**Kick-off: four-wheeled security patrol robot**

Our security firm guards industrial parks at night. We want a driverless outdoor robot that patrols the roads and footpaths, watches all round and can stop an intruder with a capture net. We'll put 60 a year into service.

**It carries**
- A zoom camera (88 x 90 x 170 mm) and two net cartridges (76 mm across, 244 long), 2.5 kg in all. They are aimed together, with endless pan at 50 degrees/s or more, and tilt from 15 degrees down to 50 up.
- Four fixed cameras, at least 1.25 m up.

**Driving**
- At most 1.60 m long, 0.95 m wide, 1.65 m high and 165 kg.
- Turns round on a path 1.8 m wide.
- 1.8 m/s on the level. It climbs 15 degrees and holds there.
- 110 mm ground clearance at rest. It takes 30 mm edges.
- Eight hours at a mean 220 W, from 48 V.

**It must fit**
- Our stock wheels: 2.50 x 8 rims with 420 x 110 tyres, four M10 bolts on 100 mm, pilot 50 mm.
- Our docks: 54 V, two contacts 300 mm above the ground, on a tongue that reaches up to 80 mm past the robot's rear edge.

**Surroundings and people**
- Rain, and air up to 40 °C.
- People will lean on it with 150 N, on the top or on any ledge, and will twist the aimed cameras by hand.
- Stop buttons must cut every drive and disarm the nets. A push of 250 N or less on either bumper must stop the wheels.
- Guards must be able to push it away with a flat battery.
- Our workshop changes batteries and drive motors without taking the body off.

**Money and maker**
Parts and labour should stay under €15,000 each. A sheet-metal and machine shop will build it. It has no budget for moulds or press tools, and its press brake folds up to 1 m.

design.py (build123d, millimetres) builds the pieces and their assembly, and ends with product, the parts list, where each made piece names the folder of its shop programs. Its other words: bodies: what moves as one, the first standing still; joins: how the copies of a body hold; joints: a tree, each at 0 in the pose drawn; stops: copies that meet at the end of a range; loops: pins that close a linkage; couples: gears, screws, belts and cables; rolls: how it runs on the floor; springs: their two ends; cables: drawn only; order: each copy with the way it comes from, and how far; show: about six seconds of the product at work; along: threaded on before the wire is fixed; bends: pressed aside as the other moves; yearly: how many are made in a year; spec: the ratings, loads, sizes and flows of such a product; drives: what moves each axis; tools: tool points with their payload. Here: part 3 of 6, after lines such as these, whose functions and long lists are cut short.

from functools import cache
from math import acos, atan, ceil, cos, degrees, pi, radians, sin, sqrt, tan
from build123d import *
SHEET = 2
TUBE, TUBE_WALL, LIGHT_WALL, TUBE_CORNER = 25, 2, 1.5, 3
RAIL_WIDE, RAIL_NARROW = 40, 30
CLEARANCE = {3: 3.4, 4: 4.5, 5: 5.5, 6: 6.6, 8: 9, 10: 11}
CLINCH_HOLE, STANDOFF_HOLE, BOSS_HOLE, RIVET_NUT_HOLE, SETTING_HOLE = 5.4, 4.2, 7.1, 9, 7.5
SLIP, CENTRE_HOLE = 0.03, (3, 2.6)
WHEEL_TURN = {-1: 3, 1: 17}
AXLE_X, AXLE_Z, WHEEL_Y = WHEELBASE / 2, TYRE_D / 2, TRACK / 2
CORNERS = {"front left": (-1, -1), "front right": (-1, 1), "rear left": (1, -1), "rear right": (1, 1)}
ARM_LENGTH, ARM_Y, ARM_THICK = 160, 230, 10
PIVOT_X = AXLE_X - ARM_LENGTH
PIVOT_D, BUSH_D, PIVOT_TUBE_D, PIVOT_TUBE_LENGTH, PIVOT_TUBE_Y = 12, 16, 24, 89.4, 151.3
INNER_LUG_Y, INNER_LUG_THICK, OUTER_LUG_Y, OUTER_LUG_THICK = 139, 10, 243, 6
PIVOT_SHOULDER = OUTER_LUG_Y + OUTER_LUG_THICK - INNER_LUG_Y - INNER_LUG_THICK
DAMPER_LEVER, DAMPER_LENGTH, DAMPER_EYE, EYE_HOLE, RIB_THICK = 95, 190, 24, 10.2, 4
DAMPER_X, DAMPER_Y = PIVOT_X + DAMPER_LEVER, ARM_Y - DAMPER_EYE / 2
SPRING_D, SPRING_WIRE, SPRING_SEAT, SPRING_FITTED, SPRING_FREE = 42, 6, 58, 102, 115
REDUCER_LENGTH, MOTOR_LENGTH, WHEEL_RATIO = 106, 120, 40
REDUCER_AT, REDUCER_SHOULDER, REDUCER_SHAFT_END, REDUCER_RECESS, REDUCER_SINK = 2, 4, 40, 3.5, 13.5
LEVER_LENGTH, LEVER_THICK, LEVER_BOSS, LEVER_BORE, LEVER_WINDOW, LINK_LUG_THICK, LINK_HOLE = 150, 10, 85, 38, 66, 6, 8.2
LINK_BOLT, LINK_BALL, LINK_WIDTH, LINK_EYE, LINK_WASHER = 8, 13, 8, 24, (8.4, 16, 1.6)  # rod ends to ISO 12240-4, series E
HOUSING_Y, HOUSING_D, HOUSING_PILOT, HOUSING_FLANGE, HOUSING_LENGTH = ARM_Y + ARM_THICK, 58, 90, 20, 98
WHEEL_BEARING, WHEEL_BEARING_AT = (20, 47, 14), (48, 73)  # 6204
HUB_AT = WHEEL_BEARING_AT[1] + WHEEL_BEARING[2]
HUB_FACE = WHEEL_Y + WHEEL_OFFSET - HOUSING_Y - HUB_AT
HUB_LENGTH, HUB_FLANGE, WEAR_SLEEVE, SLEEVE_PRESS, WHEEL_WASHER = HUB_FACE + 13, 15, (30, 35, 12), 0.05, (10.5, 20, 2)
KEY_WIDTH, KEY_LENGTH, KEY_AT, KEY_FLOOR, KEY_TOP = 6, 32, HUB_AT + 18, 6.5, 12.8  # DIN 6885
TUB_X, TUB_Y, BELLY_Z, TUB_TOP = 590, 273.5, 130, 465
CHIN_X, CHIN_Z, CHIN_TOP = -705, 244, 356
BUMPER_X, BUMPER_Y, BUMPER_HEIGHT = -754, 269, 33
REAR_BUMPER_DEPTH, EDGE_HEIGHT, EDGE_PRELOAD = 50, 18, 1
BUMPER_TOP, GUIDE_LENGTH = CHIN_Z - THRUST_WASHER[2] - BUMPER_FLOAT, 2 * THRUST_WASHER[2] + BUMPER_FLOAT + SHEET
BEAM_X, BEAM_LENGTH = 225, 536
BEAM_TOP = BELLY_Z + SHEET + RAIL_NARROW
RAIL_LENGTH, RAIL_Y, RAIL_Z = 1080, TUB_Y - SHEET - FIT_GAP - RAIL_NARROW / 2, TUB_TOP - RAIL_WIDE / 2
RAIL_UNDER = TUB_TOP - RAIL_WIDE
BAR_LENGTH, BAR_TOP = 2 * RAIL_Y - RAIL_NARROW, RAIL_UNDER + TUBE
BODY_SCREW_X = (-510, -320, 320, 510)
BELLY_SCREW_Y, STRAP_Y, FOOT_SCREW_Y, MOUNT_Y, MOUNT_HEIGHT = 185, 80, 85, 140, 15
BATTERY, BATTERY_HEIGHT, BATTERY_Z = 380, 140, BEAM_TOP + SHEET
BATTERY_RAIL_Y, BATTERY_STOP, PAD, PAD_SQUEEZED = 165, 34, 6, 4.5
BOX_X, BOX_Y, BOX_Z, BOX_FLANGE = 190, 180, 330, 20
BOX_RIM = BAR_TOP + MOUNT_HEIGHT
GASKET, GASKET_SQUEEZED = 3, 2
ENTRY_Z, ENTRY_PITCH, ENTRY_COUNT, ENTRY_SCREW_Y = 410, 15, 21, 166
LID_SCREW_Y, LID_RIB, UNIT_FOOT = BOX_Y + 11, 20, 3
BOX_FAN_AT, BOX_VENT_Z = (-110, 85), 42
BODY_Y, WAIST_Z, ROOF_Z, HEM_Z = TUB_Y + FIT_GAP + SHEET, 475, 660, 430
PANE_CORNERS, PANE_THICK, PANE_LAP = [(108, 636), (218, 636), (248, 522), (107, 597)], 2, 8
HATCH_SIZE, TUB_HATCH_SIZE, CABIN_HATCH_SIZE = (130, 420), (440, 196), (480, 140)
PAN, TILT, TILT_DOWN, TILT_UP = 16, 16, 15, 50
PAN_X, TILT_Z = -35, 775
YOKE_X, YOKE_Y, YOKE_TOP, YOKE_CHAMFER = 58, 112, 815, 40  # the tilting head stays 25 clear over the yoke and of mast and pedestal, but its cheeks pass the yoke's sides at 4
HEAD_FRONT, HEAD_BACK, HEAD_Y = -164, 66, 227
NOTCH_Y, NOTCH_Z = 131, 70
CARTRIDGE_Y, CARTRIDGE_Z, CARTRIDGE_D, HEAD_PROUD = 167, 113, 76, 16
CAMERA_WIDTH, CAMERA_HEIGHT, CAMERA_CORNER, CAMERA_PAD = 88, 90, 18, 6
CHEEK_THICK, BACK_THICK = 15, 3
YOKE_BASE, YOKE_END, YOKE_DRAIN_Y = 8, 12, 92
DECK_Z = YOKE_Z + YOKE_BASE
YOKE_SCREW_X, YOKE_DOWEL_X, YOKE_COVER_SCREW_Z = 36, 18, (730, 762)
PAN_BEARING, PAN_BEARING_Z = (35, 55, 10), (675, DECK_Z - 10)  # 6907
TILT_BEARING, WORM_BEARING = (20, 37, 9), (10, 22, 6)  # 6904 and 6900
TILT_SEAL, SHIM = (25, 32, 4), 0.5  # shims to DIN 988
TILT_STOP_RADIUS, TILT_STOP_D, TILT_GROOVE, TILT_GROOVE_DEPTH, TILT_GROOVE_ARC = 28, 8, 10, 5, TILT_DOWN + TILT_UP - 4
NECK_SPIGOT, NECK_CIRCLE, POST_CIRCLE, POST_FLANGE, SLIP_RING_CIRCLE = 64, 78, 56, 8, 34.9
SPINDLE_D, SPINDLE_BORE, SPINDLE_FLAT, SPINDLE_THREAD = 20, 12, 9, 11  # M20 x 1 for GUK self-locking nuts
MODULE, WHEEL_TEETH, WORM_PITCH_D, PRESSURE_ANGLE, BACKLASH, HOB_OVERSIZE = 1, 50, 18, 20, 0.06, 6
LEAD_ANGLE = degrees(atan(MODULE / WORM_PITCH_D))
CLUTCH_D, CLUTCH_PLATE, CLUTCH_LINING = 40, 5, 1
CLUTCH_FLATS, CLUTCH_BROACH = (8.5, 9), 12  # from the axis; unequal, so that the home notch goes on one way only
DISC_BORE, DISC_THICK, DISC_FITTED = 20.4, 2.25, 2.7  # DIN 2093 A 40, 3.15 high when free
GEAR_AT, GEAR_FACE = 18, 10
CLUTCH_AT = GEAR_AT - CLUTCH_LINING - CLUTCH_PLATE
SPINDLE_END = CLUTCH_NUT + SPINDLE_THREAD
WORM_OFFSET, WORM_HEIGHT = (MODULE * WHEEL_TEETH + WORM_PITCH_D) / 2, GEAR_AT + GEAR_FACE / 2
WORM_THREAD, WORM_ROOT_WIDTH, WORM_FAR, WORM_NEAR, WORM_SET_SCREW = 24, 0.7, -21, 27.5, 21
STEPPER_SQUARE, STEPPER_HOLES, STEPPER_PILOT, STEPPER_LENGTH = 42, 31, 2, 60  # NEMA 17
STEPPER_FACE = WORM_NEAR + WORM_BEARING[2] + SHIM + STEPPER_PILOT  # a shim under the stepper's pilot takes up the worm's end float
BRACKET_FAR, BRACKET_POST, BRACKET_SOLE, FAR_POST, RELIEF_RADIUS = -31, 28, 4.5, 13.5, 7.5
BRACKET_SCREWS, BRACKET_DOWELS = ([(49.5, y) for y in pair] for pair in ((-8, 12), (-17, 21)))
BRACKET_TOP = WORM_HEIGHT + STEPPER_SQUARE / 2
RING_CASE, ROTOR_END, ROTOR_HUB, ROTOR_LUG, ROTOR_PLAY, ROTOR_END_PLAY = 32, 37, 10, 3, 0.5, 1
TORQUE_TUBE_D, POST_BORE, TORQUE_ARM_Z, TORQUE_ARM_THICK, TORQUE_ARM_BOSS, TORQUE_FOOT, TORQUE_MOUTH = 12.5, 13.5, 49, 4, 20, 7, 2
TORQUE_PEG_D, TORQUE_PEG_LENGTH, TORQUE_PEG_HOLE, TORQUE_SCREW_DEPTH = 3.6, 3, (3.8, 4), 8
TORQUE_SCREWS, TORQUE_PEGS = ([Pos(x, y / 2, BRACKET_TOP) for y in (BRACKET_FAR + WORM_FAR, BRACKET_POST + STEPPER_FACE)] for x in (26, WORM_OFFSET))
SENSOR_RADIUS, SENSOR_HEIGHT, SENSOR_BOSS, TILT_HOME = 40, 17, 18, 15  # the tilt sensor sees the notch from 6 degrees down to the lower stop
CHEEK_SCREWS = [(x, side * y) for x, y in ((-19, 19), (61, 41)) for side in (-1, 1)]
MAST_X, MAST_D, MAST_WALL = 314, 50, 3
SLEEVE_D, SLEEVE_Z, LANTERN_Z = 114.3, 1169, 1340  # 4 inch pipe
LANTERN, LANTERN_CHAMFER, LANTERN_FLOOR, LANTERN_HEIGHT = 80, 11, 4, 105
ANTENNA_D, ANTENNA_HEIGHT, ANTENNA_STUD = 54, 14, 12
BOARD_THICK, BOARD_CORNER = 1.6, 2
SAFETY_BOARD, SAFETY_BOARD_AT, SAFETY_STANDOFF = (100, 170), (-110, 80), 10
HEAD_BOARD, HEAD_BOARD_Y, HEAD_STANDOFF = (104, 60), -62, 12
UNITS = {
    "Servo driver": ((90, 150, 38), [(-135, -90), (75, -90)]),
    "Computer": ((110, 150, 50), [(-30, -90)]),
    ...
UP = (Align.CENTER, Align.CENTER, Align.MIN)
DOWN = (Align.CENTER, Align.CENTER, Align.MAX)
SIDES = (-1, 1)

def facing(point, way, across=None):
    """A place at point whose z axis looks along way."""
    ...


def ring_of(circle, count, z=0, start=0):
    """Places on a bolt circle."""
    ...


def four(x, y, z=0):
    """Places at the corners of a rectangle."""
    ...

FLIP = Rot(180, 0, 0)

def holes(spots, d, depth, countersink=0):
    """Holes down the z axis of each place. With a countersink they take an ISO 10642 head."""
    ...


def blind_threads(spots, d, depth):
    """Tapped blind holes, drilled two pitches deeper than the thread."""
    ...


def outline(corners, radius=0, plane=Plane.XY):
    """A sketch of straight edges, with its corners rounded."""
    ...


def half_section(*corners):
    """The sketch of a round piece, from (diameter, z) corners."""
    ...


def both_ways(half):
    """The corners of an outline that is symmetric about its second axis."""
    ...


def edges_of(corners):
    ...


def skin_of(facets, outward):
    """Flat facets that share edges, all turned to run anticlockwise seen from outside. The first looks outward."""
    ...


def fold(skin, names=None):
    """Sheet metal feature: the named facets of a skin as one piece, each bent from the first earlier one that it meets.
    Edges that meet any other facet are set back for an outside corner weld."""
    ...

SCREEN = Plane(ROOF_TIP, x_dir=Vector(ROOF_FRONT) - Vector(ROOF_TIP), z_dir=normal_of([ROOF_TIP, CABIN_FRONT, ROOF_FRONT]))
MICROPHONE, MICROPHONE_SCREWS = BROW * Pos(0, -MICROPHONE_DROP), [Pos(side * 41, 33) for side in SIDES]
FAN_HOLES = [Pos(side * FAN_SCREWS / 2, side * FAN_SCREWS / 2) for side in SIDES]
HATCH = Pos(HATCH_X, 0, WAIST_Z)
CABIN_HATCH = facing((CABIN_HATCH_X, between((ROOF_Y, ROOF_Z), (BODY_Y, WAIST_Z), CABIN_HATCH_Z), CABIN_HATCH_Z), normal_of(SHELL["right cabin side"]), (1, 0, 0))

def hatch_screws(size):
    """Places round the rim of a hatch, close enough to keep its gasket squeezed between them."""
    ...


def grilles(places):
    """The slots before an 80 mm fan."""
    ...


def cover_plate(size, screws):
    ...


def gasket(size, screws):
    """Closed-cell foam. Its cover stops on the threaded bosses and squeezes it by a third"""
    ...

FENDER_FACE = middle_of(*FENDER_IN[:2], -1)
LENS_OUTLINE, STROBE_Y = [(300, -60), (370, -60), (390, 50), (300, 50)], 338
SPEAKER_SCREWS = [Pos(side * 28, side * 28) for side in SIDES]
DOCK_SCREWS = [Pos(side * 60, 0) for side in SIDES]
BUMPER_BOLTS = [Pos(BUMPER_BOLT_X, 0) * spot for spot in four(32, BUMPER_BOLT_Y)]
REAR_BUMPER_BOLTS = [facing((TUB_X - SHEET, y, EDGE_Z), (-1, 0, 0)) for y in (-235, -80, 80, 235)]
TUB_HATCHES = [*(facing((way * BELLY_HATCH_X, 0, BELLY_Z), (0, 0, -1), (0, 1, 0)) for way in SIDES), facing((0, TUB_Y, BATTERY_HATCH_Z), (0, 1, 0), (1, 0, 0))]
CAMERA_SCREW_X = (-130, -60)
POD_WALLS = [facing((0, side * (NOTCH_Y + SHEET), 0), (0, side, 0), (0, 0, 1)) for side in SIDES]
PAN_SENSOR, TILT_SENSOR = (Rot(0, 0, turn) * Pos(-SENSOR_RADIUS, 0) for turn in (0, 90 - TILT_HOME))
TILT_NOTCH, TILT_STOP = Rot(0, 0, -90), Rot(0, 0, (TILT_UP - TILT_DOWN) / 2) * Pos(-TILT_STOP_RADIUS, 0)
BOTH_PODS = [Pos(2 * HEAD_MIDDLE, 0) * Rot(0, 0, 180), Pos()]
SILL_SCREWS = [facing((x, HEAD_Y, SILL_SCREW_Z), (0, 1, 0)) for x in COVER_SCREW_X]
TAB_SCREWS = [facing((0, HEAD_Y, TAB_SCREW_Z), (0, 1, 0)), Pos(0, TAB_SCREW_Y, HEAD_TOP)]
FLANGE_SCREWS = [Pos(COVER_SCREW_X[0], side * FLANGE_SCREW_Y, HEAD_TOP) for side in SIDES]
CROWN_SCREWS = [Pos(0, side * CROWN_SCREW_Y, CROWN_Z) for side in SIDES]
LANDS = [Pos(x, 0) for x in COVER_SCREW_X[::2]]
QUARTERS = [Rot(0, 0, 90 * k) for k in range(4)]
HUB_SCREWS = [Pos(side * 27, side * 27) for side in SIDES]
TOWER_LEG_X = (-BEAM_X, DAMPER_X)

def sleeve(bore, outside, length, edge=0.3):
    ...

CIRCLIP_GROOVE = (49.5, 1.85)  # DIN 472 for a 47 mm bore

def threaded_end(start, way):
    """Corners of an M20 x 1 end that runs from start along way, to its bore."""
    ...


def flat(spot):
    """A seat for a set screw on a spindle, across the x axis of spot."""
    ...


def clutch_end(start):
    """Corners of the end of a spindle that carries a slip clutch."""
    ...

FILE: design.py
def clutch_flats(start):
    """The two flats that drive the clutch plates, from the place start to the spindle's end."""
    with Locations(*[start * turn * Pos(reach, 0) for turn, reach in zip(QUARTERS[::2], CLUTCH_FLATS)]):
        Box(3, SPINDLE_D, SPINDLE_END + 1, align=(Align.MIN, Align.CENTER, Align.MIN), mode=Mode.SUBTRACT)


FLAT_WIDTH, SLIP_RING_BORE, POST_DECK = 8, (22.5, 30), DECK_Z - ROOF_Z
POST_STEP, POST_FLATS, SLIP_RING_SCREWS = POST_DECK - 0.5, POST_DECK + CLUTCH_AT - 1, ring_of(SLIP_RING_CIRCLE, 3)


def make_pan_post():
    """Drawn from the roof."""
    seat, shoulder, top = PAN_BEARING[0], PAN_BEARING_Z[0] - ROOF_Z, POST_DECK + SPINDLE_END
    with BuildPart() as post:
        revolve(half_section((SLIP_RING_BORE[0] + 1, -POST_FLANGE), (67, -POST_FLANGE), (68, 0.5 - POST_FLANGE), (68, -0.5), (67, 0), (40, 0), (40, shoulder - 1),
                             (39, shoulder), (seat, shoulder), (seat, POST_STEP - 1), (seat - 1, POST_STEP), (SPINDLE_D - SLIP, POST_STEP), *clutch_end(POST_DECK)[:-2],
                             (POST_BORE + 1, top), (POST_BORE, top - 0.5), (POST_BORE, SLIP_RING_BORE[1]), SLIP_RING_BORE,
                             (SLIP_RING_BORE[0], 0.5 - POST_FLANGE)), Axis.Z)
        clutch_flats(Pos(0, 0, POST_FLATS))
        holes(ring_of(POST_CIRCLE, 4, start=45), 5, POST_FLANGE)
        blind_threads([Pos(0, 0, -POST_FLANGE) * spot * FLIP for spot in SLIP_RING_SCREWS], 3, 7)
    return post.part


def make_pan_spacer():
    """Carries the clutch's thrust from one inner ring to the other, past the balls."""
    return sleeve(PAN_BEARING[0] + 0.3, 41, PAN_BEARING_Z[1] - PAN_BEARING_Z[0] - PAN_BEARING[2])


def make_clutch_spacer():
    """Stands on the upper pan bearing's inner ring and carries the pan clutch."""
    return sleeve(SPINDLE_D + 0.1, CLUTCH_D, CLUTCH_AT)


TRUNNION_NUT = YOKE_Y - YOKE_END - NOTCH_Y - SHEET
TRUNNION_FLAT = Rot(0, 0, 90) * Pos(0, 0, TRUNNION_NUT + YOKE_END / 2)


def make_trunnion():
    """Drawn from the inside of the pod's wall, z outward. The right one is the same piece, without a clutch on it."""
    bearing, collar = -SHEET - TILT_BEARING[2], TILT_SEAL[0]
    with BuildPart() as trunnion:
        revolve(half_section(*clutch_end(0)[::-1], (SPINDLE_D - SLIP, CLUTCH_AT), (collar, CLUTCH_AT), (collar, -SHEET), (SPINDLE_D, -SHEET), (SPINDLE_D, bearing),
                             (SPINDLE_D - SLIP, bearing - 1), (SPINDLE_D - SLIP, TRUNNION_NUT + 1.8), (SPINDLE_D, TRUNNION_NUT + 1),
                             *threaded_end(TRUNNION_NUT, -1)), Axis.Z)
        flat(TRUNNION_FLAT)
        clutch_flats(TILT_NOTCH * Pos(0, 0, CLUTCH_AT))
    return trunnion.part


CLUTCH_HOLE_AT = ((CLUTCH_FLATS[0] - CLUTCH_FLATS[1]) / 2, 0)


def clutch_blank():
    """The clutch plate with stock on its flats."""
    with BuildPart() as plate:
        with BuildSketch(mode=Mode.PRIVATE) as bore:
            Circle(SPINDLE_D / 2 + 0.1)
            with Locations(CLUTCH_HOLE_AT):
                Rectangle(sum(CLUTCH_FLATS) - 0.6, CLUTCH_D, mode=Mode.INTERSECT)
        with BuildSketch():
            Circle(CLUTCH_D / 2)
            add(bore.sketch, mode=Mode.SUBTRACT)
            with Locations((CLUTCH_D / 2, 0)):
                SlotOverall(14, 6, mode=Mode.SUBTRACT)
        extrude(amount=CLUTCH_PLATE)
    return plate.part


def make_clutch_plate():
    """A push fit on the spindle's flats. The notch in the lower plate is the home mark, which stays true when the clutch slips."""
    blank = clutch_blank()
    with BuildPart() as plate:
        add(blank)
        with Locations(CLUTCH_HOLE_AT):
            Box(sum(CLUTCH_FLATS), CLUTCH_BROACH, CLUTCH_PLATE, align=UP, mode=Mode.SUBTRACT)
    return plate.part


def make_clutch_lining():
    return sleeve(SPINDLE_D + 0.4, CLUTCH_D, CLUTCH_LINING, 0)


def make_disc_spring():
    with BuildPart() as spring:
        revolve(half_section((CLUTCH_D, 0), (CLUTCH_D, DISC_THICK), (DISC_BORE + 1, DISC_FITTED), (DISC_BORE, DISC_FITTED),
                             (DISC_BORE, DISC_FITTED - DISC_THICK), (CLUTCH_D - 1, 0)), Axis.Z)
    return spring.part


def make_tilt_spacer():
    """The head drops over the yoke with room to spare. Shims then fill the gap that is measured beside each spacer,
    and the cheeks' screws are tightened with the trunnions in, so that the bearings are in line and free of thrust."""
    return sleeve(SPINDLE_D + 0.1, TILT_SEAL[0], NOTCH_Y - TILT_BEARING[2] - YOKE_Y - SHIM)


def make_tilt_cheek():
    """Drawn from its face on the pod's wall: x up, y forward."""
    with BuildPart() as cheek:
        with BuildSketch() as plan:
            with Locations((-38, 0)):
                Rectangle(NOTCH_Z + 35, 96, align=(Align.MIN, Align.CENTER))
            fillet(plan.vertices().group_by(Axis.X)[0], 36)
        extrude(amount=-CHEEK_THICK)
        holes([Pos()], TILT_BEARING[1], TILT_BEARING[2], countersink=TILT_BEARING[1] + 0.8)
        holes([Pos()], TILT_SEAL[1], CHEEK_THICK)
        holes([Pos(spot) for spot in CHEEK_SCREWS], 4, CHEEK_THICK)
        holes([Pos(spot) for spot in BRACKET_SCREWS], 5, CHEEK_THICK)
        holes([Pos(spot) for spot in BRACKET_DOWELS], 4, CHEEK_THICK)
        holes([TILT_STOP], TILT_STOP_D, CHEEK_THICK)
        blind_threads([TILT_SENSOR], 3, 9)
    return cheek.part


YOKE_END_Y = YOKE_Y - YOKE_END / 2
YOKE_SCREWS, YOKE_DOWELS, YOKE_DRAINS = four(YOKE_SCREW_X, YOKE_END_Y), four(YOKE_DOWEL_X, YOKE_END_Y), [Pos(0, side * YOKE_DRAIN_Y) for side in SIDES]
HEAD_BOARD_HOLES = four(HEAD_BOARD[0] / 2 - 5, HEAD_BOARD[1] / 2 - 5)
SAFETY_BOARD_HOLES = four(SAFETY_BOARD[0] / 2 - 5, SAFETY_BOARD[1] / 2 - 5) + [Pos()]


def make_yoke_base():
    """Drawn from its upper face."""
    with BuildPart() as base:
        Box(2 * (YOKE_X - SHEET), 2 * YOKE_Y, YOKE_BASE, align=DOWN)
        holes([Pos()], NECK_SPIGOT, YOKE_BASE)
        holes(ring_of(NECK_CIRCLE, 4, start=45), CLEARANCE[4], YOKE_BASE, countersink=9)
        holes(YOKE_SCREWS, CLEARANCE[5], YOKE_BASE)
        holes(YOKE_DOWELS + [Pos(spot) for spot in BRACKET_DOWELS], 4, YOKE_BASE)
        holes(YOKE_DRAINS, 2.5, YOKE_BASE)
        holes([Pos(spot) for spot in BRACKET_SCREWS], 5, YOKE_BASE)
        holes([PAN_SENSOR] + [Pos(0, HEAD_BOARD_Y) * spot for spot in HEAD_BOARD_HOLES], 3, YOKE_BASE)
    return base.part


YOKE_END_LOW, SET_SCREW_WAY, FOOT_STOCK = DECK_Z - TILT_Z, 32, 1

def yoke_end_blank(stock=0):
    """Drawn from the tilt axis and the plate's middle plane: y up."""
    side, top = YOKE_X - SHEET, YOKE_TOP - SHEET - TILT_Z
    with BuildPart() as plate:
        with BuildSketch() as plan:
            Polygon(*both_ways([(side, YOKE_END_LOW - stock), (side, top - YOKE_CHAMFER + 1), (side - YOKE_CHAMFER + 1, top)]), align=None)
            fillet(plan.vertices().filter_by(lambda corner: corner.Y > YOKE_END_LOW / 2), 4)
            Circle(SPINDLE_D / 2, mode=Mode.SUBTRACT)
        extrude(amount=YOKE_END / 2, both=True)
    return plate.part


def make_yoke_end():
    """Its foot, the datum of the tilt axis, is milled parallel to the bore within 0.02."""
    side, blank = YOKE_X - SHEET, yoke_end_blank()
    under = lambda x: facing((x, YOKE_END_LOW, 0), (0, -1, 0))
    edge = lambda way, y: facing((way * side, y, 0), (way, 0, 0))
    with BuildPart() as plate:
        add(blank)
        holes([Pos(0, 0, -YOKE_END / 2) * FLIP], SPINDLE_D, YOKE_END, countersink=SPINDLE_D + 0.8)
        blind_threads([under(way * YOKE_SCREW_X) for way in SIDES], 5, 14)
        holes([under(way * YOKE_DOWEL_X) for way in SIDES], 4, 9)
        blind_threads([edge(way, z - TILT_Z) for way in SIDES for z in YOKE_COVER_SCREW_Z], 4, 10)
        holes([edge(1, 0)], CLEARANCE[6], SET_SCREW_WAY)
        holes([edge(1, 0)], 6, side)
        with BuildSketch(Plane.XY.offset(-YOKE_END / 2)):
            with BuildLine(mode=Mode.PRIVATE) as way:
                CenterArc((0, 0), TILT_STOP_RADIUS, -90 - TILT_GROOVE_ARC / 2, TILT_GROOVE_ARC)
            SlotArc(way.wire(), TILT_GROOVE)
        extrude(amount=TILT_GROOVE_DEPTH, mode=Mode.SUBTRACT)
    return plate.part


def make_worm_bracket():
    """Drawn from the wheel's axis and the face that it stands on; the worm lies along y. Two dowels fix the centre distance.
    The pan's bracket carries the torque tube on its posts; the tilt's is the same piece."""
    half, top = STEPPER_SQUARE / 2, BRACKET_TOP
    motor = facing((WORM_OFFSET, STEPPER_FACE, WORM_HEIGHT), (0, 1, 0), (1, 0, 0))
    with BuildPart() as bracket:
        with Locations((WORM_OFFSET - half, BRACKET_FAR, 0)):
            Box(STEPPER_SQUARE, STEPPER_FACE - BRACKET_FAR, top, align=Align.MIN)
        with Locations((WORM_OFFSET - half, WORM_FAR, BRACKET_SOLE)):
            Box(STEPPER_SQUARE, BRACKET_POST - WORM_FAR, top, align=Align.MIN, mode=Mode.SUBTRACT)
        with Locations((WORM_OFFSET + FAR_POST, BRACKET_FAR, BRACKET_SOLE)):
            Box(STEPPER_SQUARE, WORM_FAR - BRACKET_FAR, top, align=Align.MIN, mode=Mode.SUBTRACT)
        with BuildSketch() as relief:
            with Locations((WORM_OFFSET - FAR_POST, BRACKET_POST)):
                Rectangle(30, 70, align=Align.MAX)
            fillet(relief.vertices(), RELIEF_RADIUS)
        extrude(amount=top, mode=Mode.SUBTRACT)
        holes([motor], WORM_BEARING[1], STEPPER_FACE - WORM_FAR + WORM_BEARING[2])
        holes([motor], 18, STEPPER_FACE - BRACKET_FAR)
        holes([motor * spot for spot in STEPPER_SCREWS], CLEARANCE[3], STEPPER_FACE - BRACKET_POST)
        holes([Pos(*spot, BRACKET_SOLE) for spot in BRACKET_SCREWS], CLEARANCE[5], BRACKET_SOLE)
        holes([Pos(*spot, BRACKET_SOLE) for spot in BRACKET_DOWELS], 4, BRACKET_SOLE)
        holes(TORQUE_PEGS, *TORQUE_PEG_HOLE)
        blind_threads(TORQUE_SCREWS, 3, TORQUE_SCREW_DEPTH)
    return bracket.part


STEPPER_SCREWS, STEPPER_PLUG = four(STEPPER_HOLES / 2, STEPPER_HOLES / 2), (STEPPER_SQUARE / 2 + 5, 0, 8 - STEPPER_LENGTH)
WORM_START, WORM_END, WORM_BORE_END, WORM_CORE = WORM_FAR - WORM_BEARING[2], WORM_NEAR + WORM_BEARING[2] - 0.5, 10, 13
WORM_LEAD, WORM_TIP, WORM_ROOT = pi * MODULE, WORM_PITCH_D + 2 * MODULE, WORM_PITCH_D - 2.5 * MODULE


def worm_blank():
    """The (diameter, z) corners of the worm before its thread is cut."""
    journal, half = WORM_BEARING[0], WORM_THREAD / 2
    return [(0, WORM_START + CENTRE_HOLE[1]), (CENTRE_HOLE[0], WORM_START), (journal - 1, WORM_START), (journal, WORM_START + 0.5),
            (journal, WORM_FAR), (WORM_CORE, WORM_FAR), (WORM_CORE, -half),
            (WORM_TIP, 2 - half), (WORM_TIP, half - 2), (WORM_CORE, half), (WORM_CORE, WORM_NEAR), (journal, WORM_NEAR), (journal, WORM_END - 0.5),
            (journal - 1, WORM_END), (5, WORM_END), (5, WORM_BORE_END), (0, WORM_BORE_END)]


def make_worm():
    """Single start, right-handed, drawn from the middle of its thread."""
    rim = WORM_TIP + 0.4
    mouth = WORM_ROOT_WIDTH / 2 + (rim - WORM_ROOT) / 2 * tan(radians(PRESSURE_ANGLE))
    with BuildPart() as groove:
        with BuildLine() as path:
            Helix(WORM_LEAD, WORM_LEAD, WORM_PITCH_D / 2)
        sweep(half_section((WORM_ROOT, -WORM_ROOT_WIDTH / 2), (rim, -mouth), (rim, mouth), (WORM_ROOT, WORM_ROOT_WIDTH / 2)), path.wire(), is_frenet=True)
    with BuildPart() as worm:
        revolve(half_section(*worm_blank()), Axis.Z)
        for turn in range(-5, 5):
            add(Pos(0, 0, turn * WORM_LEAD) * groove.part, mode=Mode.SUBTRACT)
        holes([facing((WORM_CORE / 2, 0, WORM_SET_SCREW), (1, 0, 0))], 3, WORM_CORE / 2)
    return worm.part


def make_worm_wheel():
    """A throated wheel, whose teeth wrap the worm and bear along a line, with a tooth on +x in the middle of the face."""
    # The hobbed flanks are drawn as the middle section swung about the axis of an oversize hob
    pitch, half = MODULE * WHEEL_TEETH / 2, GEAR_FACE / 2
    base, rim, root = pitch * cos(radians(PRESSURE_ANGLE)), pitch + 1.5 * MODULE, pitch - 1.25 * MODULE
    involute = lambda r: sqrt((r / base) ** 2 - 1) - acos(base / r)
    spread = lambda r: degrees((pi * MODULE / 2 + BACKLASH) / (2 * pitch) - involute(pitch) + involute(r))
    flanks = [[Vector(r, 0).rotate(Axis.Z, way * spread(r)) for r in (root, pitch, rim + 0.1)] for way in SIDES]
    hob = Axis((WORM_OFFSET + HOB_OVERSIZE / 2, 0, 0), (0, 1, 0))
    with BuildPart() as gap:
        with BuildSketch():
            with BuildLine():
                for flank in flanks:
                    ThreePointArc(*flank)
                for end in (0, 2):
                    Line(flanks[0][end], flanks[1][end])
            make_face()
        revolve(axis=hob, revolution_arc=90)
    with BuildPart() as wheel:
        with BuildSketch(Plane.XZ):
            Polygon((SPINDLE_D / 2, -half), (rim, -half), (rim, half), (SPINDLE_D / 2, half), align=None)
            with Locations((WORM_OFFSET, 0)):
                Circle(WORM_PITCH_D / 2 - MODULE, mode=Mode.SUBTRACT)
        revolve(axis=Axis.Z)
        holes([Pos(0, 0, half), Pos(0, 0, -half) * FLIP], SPINDLE_D, half, countersink=SPINDLE_D + 1)
        with PolarLocations(0, WHEEL_TEETH, start_angle=180 / WHEEL_TEETH):
            add(gap.part.rotate(hob, -45).rotate(Axis.X, -LEAD_ANGLE), mode=Mode.SUBTRACT)
    return wheel.part


def make_camera_pad():
    with BuildPart() as pad:
        with BuildSketch():
            with Locations((sum(CAMERA_SCREW_X) / 2, 0)):
                RectangleRounded(100, 44, 6)
        extrude(amount=CAMERA_PAD)
        holes([Pos(x, 0, CAMERA_PAD) for x in CAMERA_SCREW_X], CLEARANCE[6], CAMERA_PAD)
    return pad.part


def make_stepper():
    with BuildPart() as motor:
        with BuildSketch() as stack:
            Rectangle(STEPPER_SQUARE, STEPPER_SQUARE)
            chamfer(stack.vertices(), 4)
        extrude(amount=-STEPPER_LENGTH)
        Cylinder((WORM_BEARING[1] - SLIP) / 2, STEPPER_PILOT, align=UP)
        with Locations(STEPPER_PLUG):
            Box(6, 16, 8, align=(Align.MAX, Align.CENTER, Align.CENTER))
        revolve(half_section((0, STEPPER_PILOT), (5.1, STEPPER_PILOT), (5.1, -7.9), (22.2, -7.9), (22.2, -40.1), (0, -40.1)), Axis.Z, mode=Mode.SUBTRACT)
        holes(STEPPER_SCREWS, 3, 5)
    return motor.part


def make_stepper_rotor():
    with BuildPart() as rotor:
        revolve(half_section((0, -40), (22, -40), (22, -8), (5 - SLIP, -8), (5 - SLIP, 23.6), (4.2, 24), (0, 24)), Axis.Z)
        with Locations((2, 0, 8)):
            Box(2, 6, 16, align=(Align.MIN, Align.CENTER, Align.MIN), mode=Mode.SUBTRACT)
    return rotor.part


def make_slip_ring():
    with BuildPart() as case:
        revolve(half_section((0, -2), (44.5, -2), (44.5, 0), (22, 0), (22, RING_CASE), (8.1, RING_CASE), (8.1, 28.1), (14.1, 28.1), (14.1, 3.9), (0, 3.9)), Axis.Z)
        holes(SLIP_RING_SCREWS, CLEARANCE[3], 2)
    return case.part


def make_slip_ring_rotor():
    hub = RING_CASE + 0.5
    with BuildPart() as rotor:
        revolve(half_section((0, 4), (14, 4), (14, 28), (8, 28), (8, hub), (ROTOR_HUB, hub), (ROTOR_HUB, ROTOR_END - 0.5), (ROTOR_HUB - 1, ROTOR_END),
                             (0, ROTOR_END)), Axis.Z)
        with Locations((0, 0, hub)):
            Box(TORQUE_TUBE_D, ROTOR_LUG, ROTOR_END - hub, align=UP)
    return rotor.part


TORQUE_ARM_TOP, RING_HIGH = TORQUE_ARM_Z + TORQUE_ARM_THICK, ROOF_Z - POST_FLANGE + ROTOR_END


def make_torque_tube():
    """Drawn from the pan axis and the yoke's deck. Two pegs locate its arm and carry the torque. Its forked end has play on the rotor every way,
    and the rotor is turned until the fork drops over its lugs: only then do the feet seat."""
    bore, slot, rotor = ROTOR_HUB + ROTOR_PLAY, (ROTOR_LUG + ROTOR_PLAY) / 2, RING_HIGH - DECK_Z
    end, boss, rim = rotor - ROTOR_END + RING_CASE + ROTOR_END_PLAY, TORQUE_ARM_BOSS / 2, TORQUE_FOOT / 2
    (inner, left, _), (outer, right, _) = TORQUE_SCREWS[0].position, TORQUE_PEGS[1].position
    with BuildPart() as tube:
        extrude(outline([(-boss, -boss), (inner - 2 * rim, left - rim), (outer + rim, left - rim), (outer + rim, right + rim), (inner - 2 * rim, right + rim),
                         (-boss, boss)], rim, Plane.XY.offset(TORQUE_ARM_Z)), TORQUE_ARM_THICK)
        with BuildSketch(Plane.XY.offset(BRACKET_TOP)):
            with Locations(*[((inner + outer) / 2, y) for y in (left, right)]):
                SlotCenterToCenter(outer - inner, TORQUE_FOOT)
        extrude(amount=TORQUE_ARM_Z - BRACKET_TOP)
        with Locations(*TORQUE_PEGS):
            Cylinder(TORQUE_PEG_D / 2, TORQUE_PEG_LENGTH, align=DOWN)
        chamfer(tube.edges().group_by(Axis.Z)[0], 0.5)
        revolve(half_section((0, end), (TORQUE_TUBE_D, end), (TORQUE_TUBE_D, TORQUE_ARM_Z - 1), (TORQUE_TUBE_D + 2, TORQUE_ARM_Z), (0, TORQUE_ARM_Z)), Axis.Z)
        holes([Pos(0, 0, TORQUE_ARM_TOP)], bore, TORQUE_ARM_TOP - end)
        fillet(tube.faces().sort_by(Axis.Z)[-1].inner_wires()[0].edges(), TORQUE_MOUTH)
        extrude(outline(both_ways([(slot + 1, end), (slot, end + 1), (slot, rotor + ROTOR_END_PLAY)]), plane=Plane.YZ), boss, both=True, mode=Mode.SUBTRACT)
        holes([spot * FLIP for spot in TORQUE_SCREWS], CLEARANCE[3], TORQUE_ARM_TOP - BRACKET_TOP)
    return tube.part


def make_home_sensor():
    """It looks along x at the notch in the lower clutch plate."""
    with BuildPart() as sensor:
        with Locations((5, 0)):
            Box(22, 10, SENSOR_HEIGHT, align=UP)
        Cylinder(4, SENSOR_BOSS, align=UP)
        holes([FLIP], CLEARANCE[3], SENSOR_BOSS)
        holes([facing((16, 0, CLUTCH_AT + CLUTCH_PLATE / 2), (1, 0, 0))], 3, 1)
    return sensor.part


# ---------------------------------------------------------------- electrics

LID_SIZE = (2 * (BOX_X + BOX_FLANGE), 2 * (BOX_Y + BOX_FLANGE))
LID_ROW = [Pos(x, 0) for x in (-171, -57, 57, 171)]
KEEPER_SCREWS, THUMB_SCREWS = ([Pos(0, side * LID_SCREW_Y) * spot for spot in LID_ROW] for side in SIDES)
UNIT_HOLES = lambda size: [Pos(side * (size[0] / 2 - 8), side * (size[1] / 2 - 8)) for side in SIDES]
UNIT_SCREWS = [Pos(middle) * spot for size, middles in UNITS.values() for middle in middles for spot in UNIT_HOLES(size)]
ENTRIES = [facing((side * BOX_X, 0, ENTRY_Z - BOX_Z), (side, 0, 0), (0, 1, 0)) for side in SIDES]
ENTRY_SCREWS = [Pos(side * ENTRY_SCREW_Y, 0) for side in SIDES]
# A filter fan blows 35 m3/h through the box, which carries off its 80 W with a rise of 7 K. The air leaves past the drivers and the computer.
# The cabin fans fill the hull with fresh air, which leaves by the gap between tub and shell.
BOX_FAN = facing((BOX_FAN_AT[0], BOX_Y, BOX_FAN_AT[1]), (0, 1, 0), (1, 0, 0))
BOX_VENTS = [facing((x, -BOX_Y, BOX_VENT_Z), (0, -1, 0), (1, 0, 0)) for name in ("Servo driver", "Computer") for x, _ in UNITS[name][1]]


def make_electrical_box():
    """Drawn from its underside."""
    # Its own corner seams are welded shut; they are drawn as they come off the brake
    rim, signs = BOX_RIM - BOX_Z, [(1, -1), (1, 1), (-1, 1), (-1, -1)]
    level = lambda z, more=0: edges_of([(i * (BOX_X + more), j * (BOX_Y + more), z) for i, j in signs])
    ears = [(x, side * MOUNT_Y + y) for side in SIDES for x, y in ((BOX_X + BOX_FLANGE, -22), (BEAM_X + 12, -12), (BEAM_X + 12, 12), (BOX_X + BOX_FLANGE, 22))]
    facets = {"floor": [a for a, _ in level(0)]}
    for k, (low, high, out, way) in enumerate(zip(level(0), level(rim), level(rim, BOX_FLANGE), (1, 0, -1, 0))):
        facets[f"wall {k}"] = [*low, *high[::-1]]
        facets[f"flange {k}"] = [high[0], out[0], *((way * x, way * y, rim) for x, y in ears if way), out[1], high[1]]
    with BuildPart() as box:
        fold(skin_of(facets, (0, 0, -1)), ["floor"] + [f"{part} {k}" for part in ("wall", "flange") for k in range(4)])
        holes(four(BEAM_X, MOUNT_Y, rim + SHEET), CLEARANCE[6], SHEET)
        holes([Pos(0, 0, rim + SHEET) * spot for spot in KEEPER_SCREWS + THUMB_SCREWS], BOSS_HOLE, SHEET)
        holes([Pos(0, 0, SHEET) * spot for spot in UNIT_SCREWS], CLINCH_HOLE, SHEET)
        holes([BOX_FAN * spot for spot in FAN_HOLES], CLEARANCE[4], SHEET)
        grilles([BOX_FAN, *BOX_VENTS])
        holes([Pos(*SAFETY_BOARD_AT, SHEET) * spot for spot in SAFETY_BOARD_HOLES], STANDOFF_HOLE, SHEET)
        holes([entry * spot for entry in ENTRIES for spot in ENTRY_SCREWS], CLEARANCE[4], SHEET)
        with BuildSketch(*map(Plane, ENTRIES)):
            RectangleRounded(ENTRY_COUNT * ENTRY_PITCH + 4, 22, 4)
        extrude(amount=-SHEET, mode=Mode.SUBTRACT)
    return box.part


def make_box_lid():
    """Its far edge tucks under the keeper; thumb screws hold the edge at the cabin's hatch, through which it comes out."""
    half, far, near = LID_SIZE[0] / 2, 5 - LID_SCREW_Y, LID_SIZE[1] / 2
    line = [(-half, LID_RIB), (-half, 0), (half, 0), (half, LID_RIB)]
    facets = {name: [(a[0], far, a[1]), (b[0], far, b[1]), (b[0], near, b[1]), (a[0], near, a[1])] for name, a, b in zip(("front", "top", "rear"), line, line[1:])}
    with BuildPart() as lid:
        fold(skin_of(facets, (-1, 0, 0)), ["top", "front", "rear"])
        holes([spot * FLIP for spot in THUMB_SCREWS], CLEARANCE[5], SHEET)
    return lid.part


def make_lid_keeper():
    return cover_plate((2 * BOX_X, 26), LID_ROW)


def make_box_gasket():
    return gasket(LID_SIZE, KEEPER_SCREWS + THUMB_SCREWS)


def bare_board(size, screws):
    with BuildPart() as board:
        with BuildSketch():
            RectangleRounded(*size, BOARD_CORNER)
            with Locations(*screws):
                Circle(1.6, mode=Mode.SUBTRACT)
        extrude(amount=BOARD_THICK)
    return board.part


def make_safety_board():
    return bare_board(SAFETY_BOARD, SAFETY_BOARD_HOLES)


def make_head_board():
    return bare_board(HEAD_BOARD, HEAD_BOARD_HOLES)


TERMINAL_PITCH = 12


def terminals(name):
    """The places of a unit's row of sockets."""
    _, width, height = UNITS[name][0]
    count = (width - 6) // TERMINAL_PITCH
    return [Pos(0, (k - (count - 1) / 2) * TERMINAL_PITCH, height) for k in range(count)]


def unit(name, finned=True):
    size = length, width, height = UNITS[name][0]
    with BuildPart() as case:
        with BuildSketch():
            RectangleRounded(length, width, 3)
        extrude(amount=height - 6)
        if finned:
            with Locations(*[(side * x, 0, height - 6) for side in SIDES for x in range(14, length // 2 - 4, 8)]):
                Box(4, width, 8, align=DOWN, mode=Mode.SUBTRACT)
        with Locations(*terminals(name)):
            Box(14, TERMINAL_PITCH - 2, 6, align=DOWN)
        with Locations(*[spot * Pos(0, 0, UNIT_FOOT) for spot in UNIT_HOLES(size)]):
            Box(16, 16, height, align=UP, mode=Mode.SUBTRACT)
        holes([spot * FLIP for spot in UNIT_HOLES(size)], CLEARANCE[4], UNIT_FOOT)
    return case.part


def make_cable_entry():
    with BuildPart() as plate:
        with BuildSketch():
            RectangleRounded(2 * ENTRY_SCREW_Y + 16, 30, 6)
            with GridLocations(ENTRY_PITCH, 0, ENTRY_COUNT, 1):
                Circle(4, mode=Mode.SUBTRACT)
        extrude(amount=10)
        holes([spot * FLIP for spot in ENTRY_SCREWS], 4, 8)
    return plate.part


BATTERY_POLES = {name: (x, BATTERY / 2, z) for name, x, z in (
    ("plus", 150, 122), ("minus", 150, 95), ("charge plus", 100, 122), ("charge minus", 60, 95), ("data", 20, 122))}


def make_battery():
    with BuildPart() as pack:
        Box(BATTERY, BATTERY, BATTERY_HEIGHT, align=UP)
        fillet(pack.edges(), 4)
        with Locations(*[facing(point, (0, 1, 0)) for point in BATTERY_POLES.values()]):
            Cylinder(10, 12, align=UP)
        with BuildSketch(Plane.XY.offset(55)):  # a handle at each end
            RectangleRounded(134, BATTERY + 100, 20)
            RectangleRounded(114, BATTERY + 80, 10, mode=Mode.SUBTRACT)
        extrude(amount=8, both=True)
    return pack.part


def make_cable_clip():
    drop = RAIL_UNDER - ENTRY_Z
    with BuildPart() as clip:
        with Locations((-5, 0)):
            Box(28, 4 * ENTRY_PITCH, 3, align=DOWN)
        with BuildSketch(Plane.YZ.offset(-15)):
            with GridLocations(ENTRY_PITCH, 0, 4, 1):
                RectangleRounded(9, drop + 5, 2, align=(Align.CENTER, Align.MAX))
                with Locations((0, -drop)):
                    Circle(2.1, mode=Mode.SUBTRACT)
        extrude(amount=4, both=True)
    return clip.part


def make_rubber_mount():
    with BuildPart() as mount:
        revolve(half_section((0, -12), (6, -12), (6, 0), (20, 0), (20, 2), (17, MOUNT_HEIGHT / 2), (20, MOUNT_HEIGHT - 2), (20, MOUNT_HEIGHT),
                             (6, MOUNT_HEIGHT), (6, MOUNT_HEIGHT - 8), (0, MOUNT_HEIGHT - 8)), Axis.Z)
    return mount.part


def make_stop_button():
    with BuildPart() as button:
        revolve(half_section((0, -40), (20, -40), (20, -12), (22, -12), (22, 0), (30, 0), (30, 8), (20, 8), (20, 16), (40, 18), (40, 24), (28, 29), (0, 30)), Axis.Z)
    return button.part


def make_main_switch():
    with BuildPart() as switch:
        revolve(half_section((0, -40), (20, -40), (20, -12), (22, -12), (22, 0), (36, 0), (34, 8), (0, 8)), Axis.Z)
        with BuildSketch(Plane.XY.offset(8)):
            SlotOverall(32, 8)
        extrude(amount=16)
    return switch.part


def make_release_button():
    with BuildPart() as button:
        revolve(half_section((0, -40), (20, -40), (20, -12), (22, -12), (22, 0), (30, 0), (28, 10), (23, 10), (23, 8), (0, 8)), Axis.Z)
    return button.part


def make_fan():
    with BuildPart() as fan:
        with BuildSketch():
            RectangleRounded(80, 80, 4)
            Circle(38, mode=Mode.SUBTRACT)
            Circle(16)
        extrude(amount=-25)
        with Locations((0, 0, -25)):
            Box(78, 5, 3, align=UP)
            Box(5, 78, 3, align=UP)
        with Locations(*[spot * Rot(40, 0, 0) for spot in ring_of(50, 7, -11)]):
            Box(22, 18, 1.2)
        holes(FAN_HOLES, 4, 12)
    return fan.part


def make_speaker():
    with BuildPart() as speaker:
        with BuildSketch():
            RectangleRounded(68, 68, 6)
        extrude(amount=-8)
        revolve(half_section((0, -8), (62, -8), (40, -22), (40, -36), (0, -36)), Axis.Z)
        Cone(10, 28, 10, align=DOWN, mode=Mode.SUBTRACT)
        holes(SPEAKER_SCREWS, 4, 8)
    return speaker.part


def make_sonar():
    with BuildPart() as sensor:
        revolve(half_section((0, SHEET), (21.5, SHEET), (21.5, 0), (36, 0), (36, -2), (24, -2), (24, -22), (0, -22)), Axis.Z)
    return sensor.part


def module(length, width, height):
    """A small potted unit that stands on z = 0."""
    with BuildPart() as case:
        with BuildSketch():
            RectangleRounded(length, width, min(length, width) / 4)
        extrude(amount=height)
        chamfer(case.edges().group_by(Axis.Z)[-1], height / 4)
    return case.part


def make_satellite_antenna():
    with BuildPart() as antenna:
        Cylinder(ANTENNA_D / 2, ANTENNA_HEIGHT, align=UP)
        fillet(antenna.edges().sort_by(Axis.Z)[-1], 10)
        Cylinder(ANTENNA_STUD / 2, ANTENNA_STUD, align=DOWN)
    return antenna.part


def make_microphone():
    with BuildPart() as case:
        with BuildSketch():
            RectangleRounded(26, 26, 6)
        extrude(amount=10)
        extrude(outline(both_ways([(18, -15), (49, 27), (49, 40), (33, 40), (12, 15)]), 3), 6)
        holes([spot * Pos(0, 0, 6) for spot in MICROPHONE_SCREWS], 4, 6)
    return case.part


def make_dock_contacts():
    with BuildPart() as block:
        with BuildSketch():
            RectangleRounded(140, 50, 5)
        extrude(amount=14)
        with GridLocations(56, 0, 2, 1):
            Box(40, 34, 16, align=UP)
        holes([spot * FLIP for spot in DOCK_SCREWS], 4, 8)
    return block.part


def make_safety_edge():
    with BuildPart() as edge:
        extrude(outline(both_ways([(12, 0), (12, 8), (6, EDGE_HEIGHT)]), 2, Plane.XZ), BUMPER_Y - 4, both=True)
    return edge.part


SWITCH_HEIGHT, SWITCH_PORT = 24, 12


def make_camera_switch():
    """Its own gasket shuts the way down the mast. The cameras' sealed sockets are on top, with room above them for the plugs."""
    with BuildPart() as switch:
        with BuildSketch():
            RectangleRounded(64, 64, 5)
        extrude(amount=2)
        Box(42, 42, SWITCH_HEIGHT, align=UP)
        holes([Pos(0, 0, 2) * spot for spot in HUB_SCREWS], CLEARANCE[3], 2)
    return switch.part


# ---------------------------------------------------------------- standard parts

def hexagon(flats, z, height, mode=Mode.ADD):
    with BuildSketch(Plane.XY.offset(z), mode=Mode.PRIVATE) as sketch:
        RegularPolygon(flats / 2, 6, major_radius=False)
    extrude(sketch.sketch, height, mode=mode)


def socket_screw(d, length, head, key, depth):
    tip = min(0.6, 0.12 * d)
    with BuildPart() as screw:
        revolve(half_section((0, -length), (d - 2 * tip, -length), (d, tip - length), *head), Axis.Z)
        hexagon(key, head[-1][1], -depth, Mode.SUBTRACT)
    return screw.part


@cache
def cap_screw(d, length):
    head, key = {3: (5.5, 2.5), 4: (7, 3), 5: (8.5, 4), 6: (10, 5), 8: (13, 6), 10: (16, 8)}[d]
    return socket_screw(d, length, [(d, 0), (head, 0), (head, 0.9 * d), (head - 0.18 * d, d), (0, d)], key, 0.55 * d)


@cache
def button_screw(d, length):
    head, key = {3: (5.7, 2), 4: (7.6, 2.5), 5: (9.5, 3), 6: (10.5, 4)}[d]
    return socket_screw(d, length, [(d, 0), (head, 0), (head, 0.08 * d), (0.9 * head, 0.22 * d), (1.25 * key, 0.55 * d), (0, 0.55 * d)], key, 0.35 * d)


def sunk_screw(d, length):
    return socket_screw(d, length, [(d, -0.62 * d), (2.24 * d, 0), (0, 0)], {4: 2.5, 5: 3, 6: 4}[d], 0.44 * d)


def set_screw(d, length):
    return socket_screw(d, length, [(d, 0), (0, 0)], d / 2, 0.39 * length)


def hexagon_bolt(d, length):
    flats, head = {8: (13, 5.3)}[d]
    with BuildPart() as bolt:
        revolve(half_section((0, -length), (d - 1.2, -length), (d, 0.6 - length), (d, 0), (0, 0)), Axis.Z)
        hexagon(flats, 0, head)
    return bolt.part


def make_thumb_screw():
    with BuildPart() as screw:
        revolve(half_section((0, -6), (3, -6), (4, -5.5), (4, 0), (8, 0), (8, 6), (16, 6), (16, 9), (15, 9.5), (0, 9.5)), Axis.Z)
    return screw.part


def make_pivot_screw():
    return socket_screw(10, PIVOT_SHOULDER + 16, [(10, -PIVOT_SHOULDER), (PIVOT_D - SLIP, -PIVOT_SHOULDER), (PIVOT_D - SLIP, 0), (18, 0), (18, 8), (16, 9), (0, 9)], 6, 5)


def lock_nut(d):
    flats, high, whole = {4: (7, 3.2, 5), 8: (13, 6.8, 9.2), 10: (16, 8.4, 11.4), 16: (24, 14.8, 19.6)}[d]
    with BuildPart() as nut:
        hexagon(flats, 0, high)
        with Locations((0, 0, high)):
            Cone(0.47 * flats, 0.4 * flats, whole - high, align=UP)
        holes([FLIP], d, whole)
    return nut.part


def make_antenna_nut():
    with BuildPart() as nut:
        hexagon(18, 0, 6)
        holes([FLIP], ANTENNA_STUD, 6)
    return nut.part


def make_spindle_nut():
    with BuildPart() as nut:
        revolve(half_section((SPINDLE_D, 0), (30, 0), (32, 1), (32, 6), (27, 6), (27, 9.6), (SPINDLE_D, 9.6)), Axis.Z)
        with PolarLocations(16, 4):
            Box(4, 4, 6, align=UP, mode=Mode.SUBTRACT)
    return nut.part


def make_clinch_nut():
    with BuildPart() as nut:
        revolve(half_section((4, -0.9), (CLINCH_HOLE, -0.9), (CLINCH_HOLE, 0), (7.9, 0), (7.9, 2), (4, 2)), Axis.Z)
    return nut.part


def make_hatch_boss():
    return sleeve(4, BOSS_HOLE, SHEET + GASKET_SQUEEZED, 0)


def rivet_nut(d, hole, length):
    with BuildPart() as nut:
        revolve(half_section((d, 0), (hole, 0), (hole, 0.5 - length), (hole - 1, -length), (d, -length)), Axis.Z)
    return nut.part


def pin(d, length):
    with BuildPart() as dowel:
        Cylinder(d / 2, length, align=UP)
        chamfer(dowel.edges().filter_by(GeomType.CIRCLE), 0.3)
    return dowel.part


def make_pivot_bush():
    with BuildPart() as bush:
        revolve(half_section((PIVOT_D + SLIP, 2), (20, 2), (20, 0), (BUSH_D, 0), (BUSH_D, -17.5), (BUSH_D - 1, -18), (PIVOT_D + SLIP, -18)), Axis.Z)
    return bush.part


def make_hub_key():
    with BuildPart() as key:
        with BuildSketch():
            SlotOverall(KEY_LENGTH, KEY_WIDTH)
        extrude(amount=KEY_WIDTH)
    return key.part


def make_circlip():
    with BuildPart() as clip:
        with BuildSketch():
            Circle(CIRCLIP_GROOVE[0] / 2)
            Circle(20.5, mode=Mode.SUBTRACT)
            Rectangle(30, 10, align=(Align.MIN, Align.CENTER), mode=Mode.SUBTRACT)
        extrude(amount=1.75)
    return clip.part


def make_board_pillar():
    with BuildPart() as pillar:
        hexagon(5.5, 0, HEAD_STANDOFF)
        Cylinder(1.5, 6, align=DOWN)
        holes([Pos(0, 0, HEAD_STANDOFF)], 3, 7)
    return pillar.part


def make_cap_pillar():
    with BuildPart() as pillar:
        hexagon(8, 0, LANTERN_HEIGHT)
        holes([FLIP, Pos(0, 0, LANTERN_HEIGHT)], 4, 12)
    return pillar.part


def grommet(hole, grip, bore=4):
    """A push-in grommet: a flange outside, and a smaller, coned lip that goes through the hole."""
    with BuildPart() as ring:
        revolve(half_section((bore, 1.5), (hole + 1, 1.5), (hole + 3, 0), (hole, 0), (hole, -grip), (hole + 1.6, -grip), (hole - 0.5, -grip - 1.5),
                             (bore, -grip - 1.5)), Axis.Z)
    return ring.part


def race(bore, outside):
    """The diameter at which a bearing is drawn parted into its two rings."""
    return bore + 0.32 * (outside - bore)


def inner_ring(bore, outside, width):
    return sleeve(bore, race(bore, outside), width)


def outer_ring(bore, outside, width):
    return sleeve(race(bore, outside) + 0.1, outside, width)


def lip_seal(shaft, bore, width):
    with BuildPart() as seal:
        revolve(half_section((shaft, 0.5), (shaft + 1.5, 0.5), (shaft + 3, width - 1.5), (bore - 2.5, width - 1.5), (bore - 2.5, 0), (bore - 0.6, 0), (bore, 0.5),
                             (bore, width), (shaft + 1.5, width), (shaft, 1.5)), Axis.Z)
    return seal.part


# ---------------------------------------------------------------- where each copy stands

X, Y, Z = Vector(1, 0, 0), Vector(0, 1, 0), Vector(0, 0, 1)
DATUM = [Pos()]
PAN_FRAME = Pos(PAN_X, 0, 0) * Rot(0, 0, PAN)
HEAD = PAN_FRAME * Pos(0, 0, TILT_Z) * Rot(0, TILT, 0)
POST, DECK = Pos(PAN_X, 0, ROOF_Z), PAN_FRAME * Pos(0, 0, DECK_Z)
TRUNNIONS = [PAN_FRAME * Pos(0, 0, TILT_Z) * wall for wall in POD_WALLS]
PODS = [HEAD * wall for wall in POD_WALLS]
DRIVES = [DECK, PODS[0]]
GEARS = [POST * Pos(0, 0, POST_DECK), TRUNNIONS[0]]
WORM_AXES = [drive * facing((WORM_OFFSET, 0, WORM_HEIGHT), Y, -X) for drive in DRIVES]
WORMS = [axis * Rot(0, 0, turn * WHEEL_TEETH) for axis, turn in zip(WORM_AXES, (PAN, -TILT))]
SENSORS = [DECK * PAN_SENSOR, PODS[0] * TILT_SENSOR]
CARTRIDGES = [HEAD * facing((HEAD_BACK - SHEET, side * CARTRIDGE_Y, CARTRIDGE_Z), -X, -Y) for side in SIDES]
HEAD_BOARD_PLACE = DECK * Pos(0, HEAD_BOARD_Y, HEAD_STANDOFF)
BOX, LANTERN_BASE = Pos(0, 0, BOX_Z), Pos(MAST_X, 0, LANTERN_Z)
LID_TOP = BOX_RIM + 2 * SHEET + GASKET_SQUEEZED
SAFETY_BOARD_PLACE = BOX * Pos(*SAFETY_BOARD_AT, SAFETY_STANDOFF)
AXLES = [facing((i * AXLE_X, j * HOUSING_Y, AXLE_Z), j * Y, Z) for i, j in CORNERS.values()]
SPINS = [facing((i * AXLE_X, j * HOUSING_Y, AXLE_Z), j * Y, X) * Rot(0, 0, WHEEL_TURN[i]) for i, j in CORNERS.values()]
ARMS = [facing((i * PIVOT_X, 0, AXLE_Z), j * Y, i * X) for i, j in CORNERS.values()]
DAMPERS = [Pos(i * DAMPER_X, j * DAMPER_Y, AXLE_Z) for i, j in CORNERS.values()]
DAMPER_TOPS = [facing((i * DAMPER_X, j * DAMPER_Y, AXLE_Z + DAMPER_LENGTH), j * Y, -j * X) for i, j in CORNERS.values()]
# Left and right motors stand 32 apart: either is drawn back 30 out of its reducer, and goes down through the belly's hatch.
WHEEL_AT, MOTOR_AT, RIB_Y = WHEEL_Y - HOUSING_Y, REDUCER_AT - REDUCER_LENGTH, ARM_Y - DAMPER_EYE - RIB_THICK
LINK_Y, LINK_AT = HOUSING_Y + REDUCER_AT + LEVER_THICK, LINK_WASHER[2] + LINK_WIDTH / 2
LUG_EYES, LEVER_EYES = ([facing((i * x, j * LINK_Y, AXLE_Z + LEVER_LENGTH), j * Y, i * X) for i, j in CORNERS.values()] for x in (PIVOT_X, AXLE_X))
LINK_EYES = [eye for pair in zip(LUG_EYES, LEVER_EYES) for eye in pair]

def on(bases, z=0, spots=DATUM, flip=False):
    """Places at spots on each of the bases, z along its axis."""
    return [base * Pos(0, 0, z) * spot * (FLIP if flip else Pos()) for base in bases for spot in spots]


def both_hands(place, thick):
    """A flat piece on the left, and the same piece turned over on the right."""
    plane = Plane(place * Pos(0, 0, thick))
    image = lambda v: Vector(v.X, -v.Y, v.Z)
    return [place, facing(image(plane.origin), -image(plane.z_dir), image(plane.x_dir))]


def across(x, z):
    """A tube that lies across the robot, with its own y up."""
    return facing((x, 0, z), -Y, X)


def lug_places(y, thick):
    return [facing((i * PIVOT_X, j * (y + thick / 2) + i * thick / 2, AXLE_Z), -i * Y, i * X) for i, j in CORNERS.values()]


def behind(panes, spot):
    """The inner faces of a left and a right pane."""
    return [panes[0] * spot * FLIP, panes[1] * spot * Pos(0, 0, PANE_THICK)]


CABIN_PANES = both_hands(Location(SCREEN) * Pos(0, 0, -SHEET - PANE_THICK), PANE_THICK)
FENDER_LENSES = both_hands(FENDER_FACE * Pos(STROBE_Y, 0, -SHEET - PANE_THICK), PANE_THICK)
RAIL_NUTS = [facing((x, side * (RAIL_Y + RAIL_NARROW / 2), RAIL_Z), side * Y, Z) for side in SIDES for x in BODY_SCREW_X]
BUMPER_GUIDES = on(DATUM, CHIN_Z, BUMPER_BOLTS, True)
BUMPER_SEATS = on(BUMPER_GUIDES, GUIDE_LENGTH) + REAR_BUMPER_BOLTS
BAR_NUTS = [Pos(x, side * FOOT_SCREW_Y, BAR_TOP) for x in (*TOWER_LEG_X, -DAMPER_X) for side in SIDES]
SILLS, TABS, CROWN_LANDS = on([HEAD], 0, BOTH_PODS), on([HEAD * LANDS[0]], 0, QUARTERS[::2]), on([HEAD], 0, LANDS)
COVER_SPOTS = on(SILLS, 0, SILL_SCREWS) + on(TABS, 0, TAB_SCREWS) + on(CROWN_LANDS, 0, CROWN_SCREWS) + on([HEAD], 0, FLANGE_SCREWS)
LANTERN_SIDES, MAST_CAP = on([LANTERN_BASE], LANTERN_FLOOR, QUARTERS), LANTERN_BASE * Pos(0, 0, LANTERN_FLOOR + LANTERN_HEIGHT)
HATCHES = [*zip(TUB_HATCHES, [TUB_HATCH_SIZE] * 3, ("Tub pan-1", "Tub pan-1", "Tub side right-1")),
           (HATCH, HATCH_SIZE, "Roof-1"), (CABIN_HATCH, CABIN_HATCH_SIZE, "Body side right-1")]
HATCH_SPOTS = [place * spot for place, size, _ in HATCHES for spot in hatch_screws(size)]

PLACES = {
    "Cross beam": [across(side * BEAM_X, BEAM_TOP - RAIL_NARROW / 2) for side in SIDES],
    "Battery rail": [facing((0, side * BATTERY_RAIL_Y, BEAM_TOP - TUBE / 2), X, Y) for side in SIDES],
    "Frame post": four(BEAM_X, RAIL_Y, (BEAM_TOP + RAIL_UNDER) / 2),
    "Top rail": [facing((0, side * RAIL_Y, RAIL_Z), side * X, side * Y) for side in SIDES],
    "Box bar": [across(side * BEAM_X, BAR_TOP - TUBE / 2) for side in SIDES],
    "Damper bar": [across(side * DAMPER_X, BAR_TOP - TUBE / 2) for side in SIDES],
    "Inner pivot lug": lug_places(INNER_LUG_Y, INNER_LUG_THICK),
    "Outer pivot lug": lug_places(OUTER_LUG_Y, OUTER_LUG_THICK),
    "Damper lug": on(DAMPER_TOPS, spots=[Pos(0, 0, -DAMPER_EYE / 2 - RIB_THICK), Pos(0, 0, DAMPER_EYE / 2)]),
    "Link lug": on(LUG_EYES, -LINK_LUG_THICK),
    "Rivet nut": four(BEAM_X, STRAP_Y, BEAM_TOP) + on(four(BEAM_X, BELLY_SCREW_Y, BELLY_Z + SHEET), flip=True) + RAIL_NUTS + four(BEAM_X, MOUNT_Y, BAR_TOP) + BAR_NUTS,

    "Arm plate": on(ARMS, ARM_Y),
    "Pivot tube": on(ARMS, PIVOT_TUBE_Y),
    "Arm rib": on(ARMS, RIB_Y),
    "Pivot bush": on(ARMS, PIVOT_TUBE_Y, [FLIP, Pos(0, 0, PIVOT_TUBE_LENGTH)]),
    "Pivot screw": on(ARMS, OUTER_LUG_Y + OUTER_LUG_THICK),
    "Damper body": DAMPERS,
    "Damper rod": DAMPERS,
    "Spring": on(DAMPERS, SPRING_SEAT),
    "Eye sleeve": on(DAMPERS, spots=[facing((0, -DAMPER_EYE / 2, z), Y) for z in (0, DAMPER_LENGTH)]),
    "Lower damper bolt": on(ARMS, RIB_Y, [Pos(DAMPER_LEVER, 0)], True),
    "Upper damper bolt": on(DAMPER_TOPS, -DAMPER_EYE / 2 - RIB_THICK, flip=True),
    "Damper nut": on(DAMPER_TOPS, DAMPER_EYE / 2 + RIB_THICK),
    "Axle housing": AXLES,
    "Wheel bearing outer": on(AXLES, spots=[Pos(0, 0, z) for z in WHEEL_BEARING_AT]),
    "Wheel bearing inner": on(AXLES, spots=[Pos(0, 0, z) for z in WHEEL_BEARING_AT]),
    "Bearing spacer": on(AXLES, WHEEL_BEARING_AT[0] + WHEEL_BEARING[2]),
    "Housing spacer": on(AXLES, WHEEL_BEARING_AT[0] + WHEEL_BEARING[2]),
    "Circlip": on(AXLES, HUB_AT),
    "Axle seal": on(AXLES, HOUSING_LENGTH - 8),
    "Splash shield": on(AXLES, TUB_Y + 1.5 - HOUSING_Y),
    "Axle": SPINS,
    "Hub key": on(SPINS, KEY_AT, [facing((KEY_FLOOR, 0, 0), X, Z)]),
    "Wheel hub": on(SPINS, HUB_AT),
    "Wear sleeve": on(SPINS, HUB_AT + HUB_FACE - HUB_FLANGE - WEAR_SLEEVE[2]),
    "Axle washer": on(SPINS, HUB_AT + HUB_LENGTH),
    "Axle nut": on(SPINS, HUB_AT + HUB_LENGTH + 3),
